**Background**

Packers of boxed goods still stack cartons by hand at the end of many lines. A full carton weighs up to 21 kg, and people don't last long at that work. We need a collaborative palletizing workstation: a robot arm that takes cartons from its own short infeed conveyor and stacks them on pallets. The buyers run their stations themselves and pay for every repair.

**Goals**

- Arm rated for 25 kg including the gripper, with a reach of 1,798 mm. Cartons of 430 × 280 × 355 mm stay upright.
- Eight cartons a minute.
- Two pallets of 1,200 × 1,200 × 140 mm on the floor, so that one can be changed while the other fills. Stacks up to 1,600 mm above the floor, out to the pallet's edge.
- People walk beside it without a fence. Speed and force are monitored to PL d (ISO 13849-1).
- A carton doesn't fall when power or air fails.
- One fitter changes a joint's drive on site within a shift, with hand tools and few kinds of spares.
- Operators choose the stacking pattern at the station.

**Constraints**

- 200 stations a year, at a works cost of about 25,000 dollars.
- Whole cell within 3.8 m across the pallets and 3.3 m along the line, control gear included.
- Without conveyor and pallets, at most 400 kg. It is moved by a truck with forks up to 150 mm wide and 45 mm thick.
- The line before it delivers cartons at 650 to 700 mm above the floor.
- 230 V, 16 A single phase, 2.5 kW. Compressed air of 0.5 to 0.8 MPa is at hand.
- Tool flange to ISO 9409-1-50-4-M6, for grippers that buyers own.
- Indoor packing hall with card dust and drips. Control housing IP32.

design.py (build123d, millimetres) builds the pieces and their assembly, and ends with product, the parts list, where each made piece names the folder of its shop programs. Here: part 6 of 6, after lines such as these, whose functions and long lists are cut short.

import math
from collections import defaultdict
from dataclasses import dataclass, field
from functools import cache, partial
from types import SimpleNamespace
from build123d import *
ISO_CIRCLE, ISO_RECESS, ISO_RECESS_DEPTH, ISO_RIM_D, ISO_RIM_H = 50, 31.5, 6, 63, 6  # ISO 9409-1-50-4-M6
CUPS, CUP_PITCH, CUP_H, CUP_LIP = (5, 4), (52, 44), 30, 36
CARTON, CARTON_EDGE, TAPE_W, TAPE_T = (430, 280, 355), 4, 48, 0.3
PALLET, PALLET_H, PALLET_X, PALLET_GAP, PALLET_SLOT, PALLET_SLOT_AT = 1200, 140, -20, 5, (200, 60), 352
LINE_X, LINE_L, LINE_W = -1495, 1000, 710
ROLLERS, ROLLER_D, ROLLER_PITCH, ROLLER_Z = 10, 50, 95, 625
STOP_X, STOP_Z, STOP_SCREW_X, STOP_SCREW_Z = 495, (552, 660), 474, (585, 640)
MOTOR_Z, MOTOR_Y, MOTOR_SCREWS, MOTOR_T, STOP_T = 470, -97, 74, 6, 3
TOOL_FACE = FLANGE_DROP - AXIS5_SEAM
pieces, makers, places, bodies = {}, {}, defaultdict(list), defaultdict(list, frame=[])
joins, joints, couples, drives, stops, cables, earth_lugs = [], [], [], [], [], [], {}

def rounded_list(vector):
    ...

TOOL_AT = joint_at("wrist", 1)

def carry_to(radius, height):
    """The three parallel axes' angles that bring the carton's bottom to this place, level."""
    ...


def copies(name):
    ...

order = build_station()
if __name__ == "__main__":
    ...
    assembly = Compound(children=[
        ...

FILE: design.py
        *copies("Leg sole"),  # Leg sole
        *copies("Leg top"),  # Leg top
        *copies("Motor bracket"),  # Motor bracket
        *copies("Belt guard"),  # Belt guard
        *copies("End stop"),  # End stop
        *copies("Side rail"),  # Side rail
        *copies("Tie bar"),  # Tie bar
        *copies("Motor pulley"),  # Motor pulley
        *copies("Conveyor foot"),  # Conveyor foot
        *copies("Rail cap"),  # Rail cap
        *copies("Roller"),  # Roller
        *copies("Drive roller"),  # Drive roller
        *copies("Roller axle"),  # Roller axle
        *copies("Roller belt"),  # Roller belt
        *copies("Motor belt"),  # Motor belt
        *copies("Gearmotor"),  # Gearmotor
        *copies("Gearmotor shaft"),  # Gearmotor shaft
        *copies("Set screw"),  # Set screw
        *copies("Photocell"),  # Photocell
        *copies("Screw M8x25"),  # Screw M8x25
        *copies("Dowel 8x20"),  # Dowel 8x20
        *copies("Screw M12x30"),  # Screw M12x30
        *copies("Screw M6x10"),  # Screw M6x10
        *copies("Screw M5x16"),  # Screw M5x16
        *copies("Screw M8x55"),  # Screw M8x55
        *copies("Button screw M4x6"),  # Button screw M4x6
        *copies("Button screw M6x10"),  # Button screw M6x10
        *copies("Screw M4x6"),  # Screw M4x6
        *copies("Screw M5x10"),  # Screw M5x10
        *copies("Button screw M6x8"),  # Button screw M6x8
        *copies("Button screw M5x10"),  # Button screw M5x10
        *copies("Screw M4x10"),  # Screw M4x10
        *copies("Button screw M5x12"),  # Button screw M5x12
        *copies("Button screw M5x8"),  # Button screw M5x8
        *copies("Screw M8x30"),  # Screw M8x30
        *copies("Screw M6x30"),  # Screw M6x30
        *copies("Screw M12x20"),  # Screw M12x20
        *copies("Dowel 5x12"),  # Dowel 5x12
        *copies("Screw M4x25"),  # Screw M4x25
        *copies("Countersunk screw M3x10"),  # Countersunk screw M3x10
        *copies("Screw M3x6"),  # Screw M3x6
        *copies("Screw M6x80"),  # Screw M6x80
        *copies("Washer screw M8x30"),  # Washer screw M8x30
        *copies("Dowel 6x16"),  # Dowel 6x16
        *copies("Screw M5x25"),  # Screw M5x25
        *copies("Screw M6x25"),  # Screw M6x25
        *copies("Screw M8x16"),  # Screw M8x16
        *copies("Dowel 4x10"),  # Dowel 4x10
        *copies("Screw M4x20"),  # Screw M4x20
        *copies("Screw M6x65"),  # Screw M6x65
        *copies("Screw M3x12"),  # Screw M3x12
        *copies("Screw M4x16"),  # Screw M4x16
        *copies("Screw M4x14"),  # Screw M4x14
        *copies("Dowel 3x8"),  # Dowel 3x8
        *copies("Screw M3x10"),  # Screw M3x10
        *copies("Screw M3x16"),  # Screw M3x16
        *copies("Screw M4x40"),  # Screw M4x40
        *copies("Washer screw M4x12"),  # Washer screw M4x12
        *copies("Washer screw M6x25"),  # Washer screw M6x25
        *copies("Button screw M4x10"),  # Button screw M4x10
        *copies("Button screw M3x10"),  # Button screw M3x10
        *copies("Screw M12x40"),  # Screw M12x40
        *copies("Screw M5x12"),  # Screw M5x12
        *copies("Dowel 6x12"),  # Dowel 6x12
        *copies("Screw M6x20"),  # Screw M6x20
        *copies("Button screw M4x16"),  # Button screw M4x16
        *copies("Screw M6x16"),  # Screw M6x16
    ])

    product = {
        "name": "Cobot palletizing workstation",
        "yearly": 200,
        "pieces": pieces,
        "bodies": dict(bodies),
        "joins": joins,
        "joints": joints,
        "stops": stops,
        "couples": couples,
        # Rated is what each gear bears on average over a cycle, peak what it bears at each start and stop; motors and brakes give more. At work the tool hangs plumb.
        # Shoulder and elbow hold more than rated only with the tool level at full reach; their motors hold that for good, and it stays under the gears' peak
        "drives": drives,
        "tools": [{"on": "Tool flange-1", "at": rounded_list((TOOL_AT * Pos(0, 0, TOOL_FACE)).position), "payload_kg": 21}],  # 25 with the gripper
        # Rails
        #   230 V 16 A: mains inlet, main switch, breaker, filter; feeds the three supplies and, by its contactor, the conveyor's motor (1.5 mm2, with earth)
        #   48 V 42 A, for the bridges only: drive supply, 40 A fuse, contactors A and B in series, braking chopper; a red and a black core run from board to board,
        #     6 mm2 to the elbow's and, behind its 15 A fuse, 2.5 mm2. The arm controller plans each move for 1.9 kW of all axes together; the bridges turn that into more current at less speed
        #   48 V 1 A, AUX: auxiliary supply and fuse; never cut. Each board makes 3.3 V of it for both processors, encoders and gauges; the last also feeds vacuum switch and vent valve
        #   48 V 2 A, SAFE: auxiliary supply, fuse and brake relay; behind the monitor's switch on each board it feeds the brake and the gate drivers' 12 V, which a generating motor can't reach
        #   24 V 10 A: control supply and fused terminals; controllers, I/O module, touch panel, fans, lamps, valve, and the coils of contactors and relay
        #   0 V: the minus of all three supplies meets at the terminals, and is earthed there, once
        # Control cable, from board to board: AUX, SAFE, the arm controller's CAN pair to the processors, the safety controller's to the monitors, and the 0 V of both buses,
        #   which each board joins through 100 ohm so that no motor current takes it; 120 ohm plugs end both pairs in the last
        # Plugs of the 48 V chain: Mini-Fit Sr (50 A, one 6 mm2 core a contact) as far as the elbow; behind its fuse XT30 (15 A) on 2.5 mm2
        # Motors, base to tool: the bridge of that joint's drive board (L, L, M, S, S); 58, 58, 24, 8 and 8 A, and 69, 69, 30, 13.4 and 13.4 A for the peak torques at 75 % in the gear.
        #   A phase has four 23 A contacts and four cores of 2.5 mm2 on L, two and two of 1.5 mm2 on M, one 15 A contact and 1.5 mm2 on S
        # Brakes: the brake switch of the same board, by a two-core lead; they close when processor, monitor or brake relay lets go
        # Encoders and torque sensors: one channel to the processor and one to the monitor of the same board, by the reader's lead and a flat lead through the cable tube
        # Tool: the last board's lead ends in the flange's socket; the adapter's plug leads on to vacuum switch and vent valve
        # Stop button: both channels of the safety controller. It drops the conveyor's contactor, has the arm brake on its path, and within 0.5 s drops brake relay and contactors A and B
        # The console's last button, held: the safety controller frees one chosen brake, with that motor's windings shorted, so that a hand can move the arm
        # Other buttons, pallet sensors, the receiver's pressure switch: inputs of the I/O module. Lamps, vacuum valve: its outputs. Fans: 24 V terminals
        # Earth: from the inlet to the terminals, and on to a stud in each metal part; the arm by the bare faces of its column, the conveyor by its motor's cable
        # Air, 0.5 to 0.8 MPa: air unit, receiver, vacuum valve, the arm's connector, a 6 mm tube through all five joints, the flange's rotary coupling, adapter, elbow, ejector. The valve stays open at a stop;
        #   if the air fails, the pressure switch has the carton set down on what the receiver holds
        # A cable of several cores is one line here, and the plugs on its ends and the ducts that it lies in are left off
        "cables": cables,
        "order": order,
        "beside": ["Pallet-1", "Pallet-2"],  # they stand loose on the floor, and a truck takes them away
        "show": [
            {"move": {**carry_to(CARTON[0] / 2 + STOP_T + 2 - LINE_X - STOP_X, ROLLER_Z + ROLLER_D / 2 + 2), "conveyor": 360}, "seconds": 0.6},
            {"move": carry_to(1400, 1250), "seconds": 1},
            {"move": {"base": 90, "tool turn": 180}, "seconds": 2.3},
            {"move": carry_to(1380, PALLET_H + 2), "seconds": 1.3},
            {"move": carry_to(900, 1100), "seconds": 1.3},
            {"move": {"base": 0, "tool turn": 0, "conveyor": 1440}, "seconds": 1.2},
            {"move": {"shoulder": 0, "elbow": 0, "wrist pitch": 0}, "seconds": 0.8},
        ],
        # 384 kg for the station with arm and gripper; conveyor and pallets are estimates
        "spec": {"grams": 384000 + 55000 + 2 * 20000, "volts": 230, "watts": 2500, "ip": 32, "mates": [["Tool flange-1", f"PCD {ISO_CIRCLE}"]],
                 "flows": [{"of": "air", "bore": 4, "in": rounded_list((places["Suction cup"][0] * Pos(0, 0, CUP_H - 4)).position), "out": rounded_list(places["Ejector"][0].position)}]},
    }
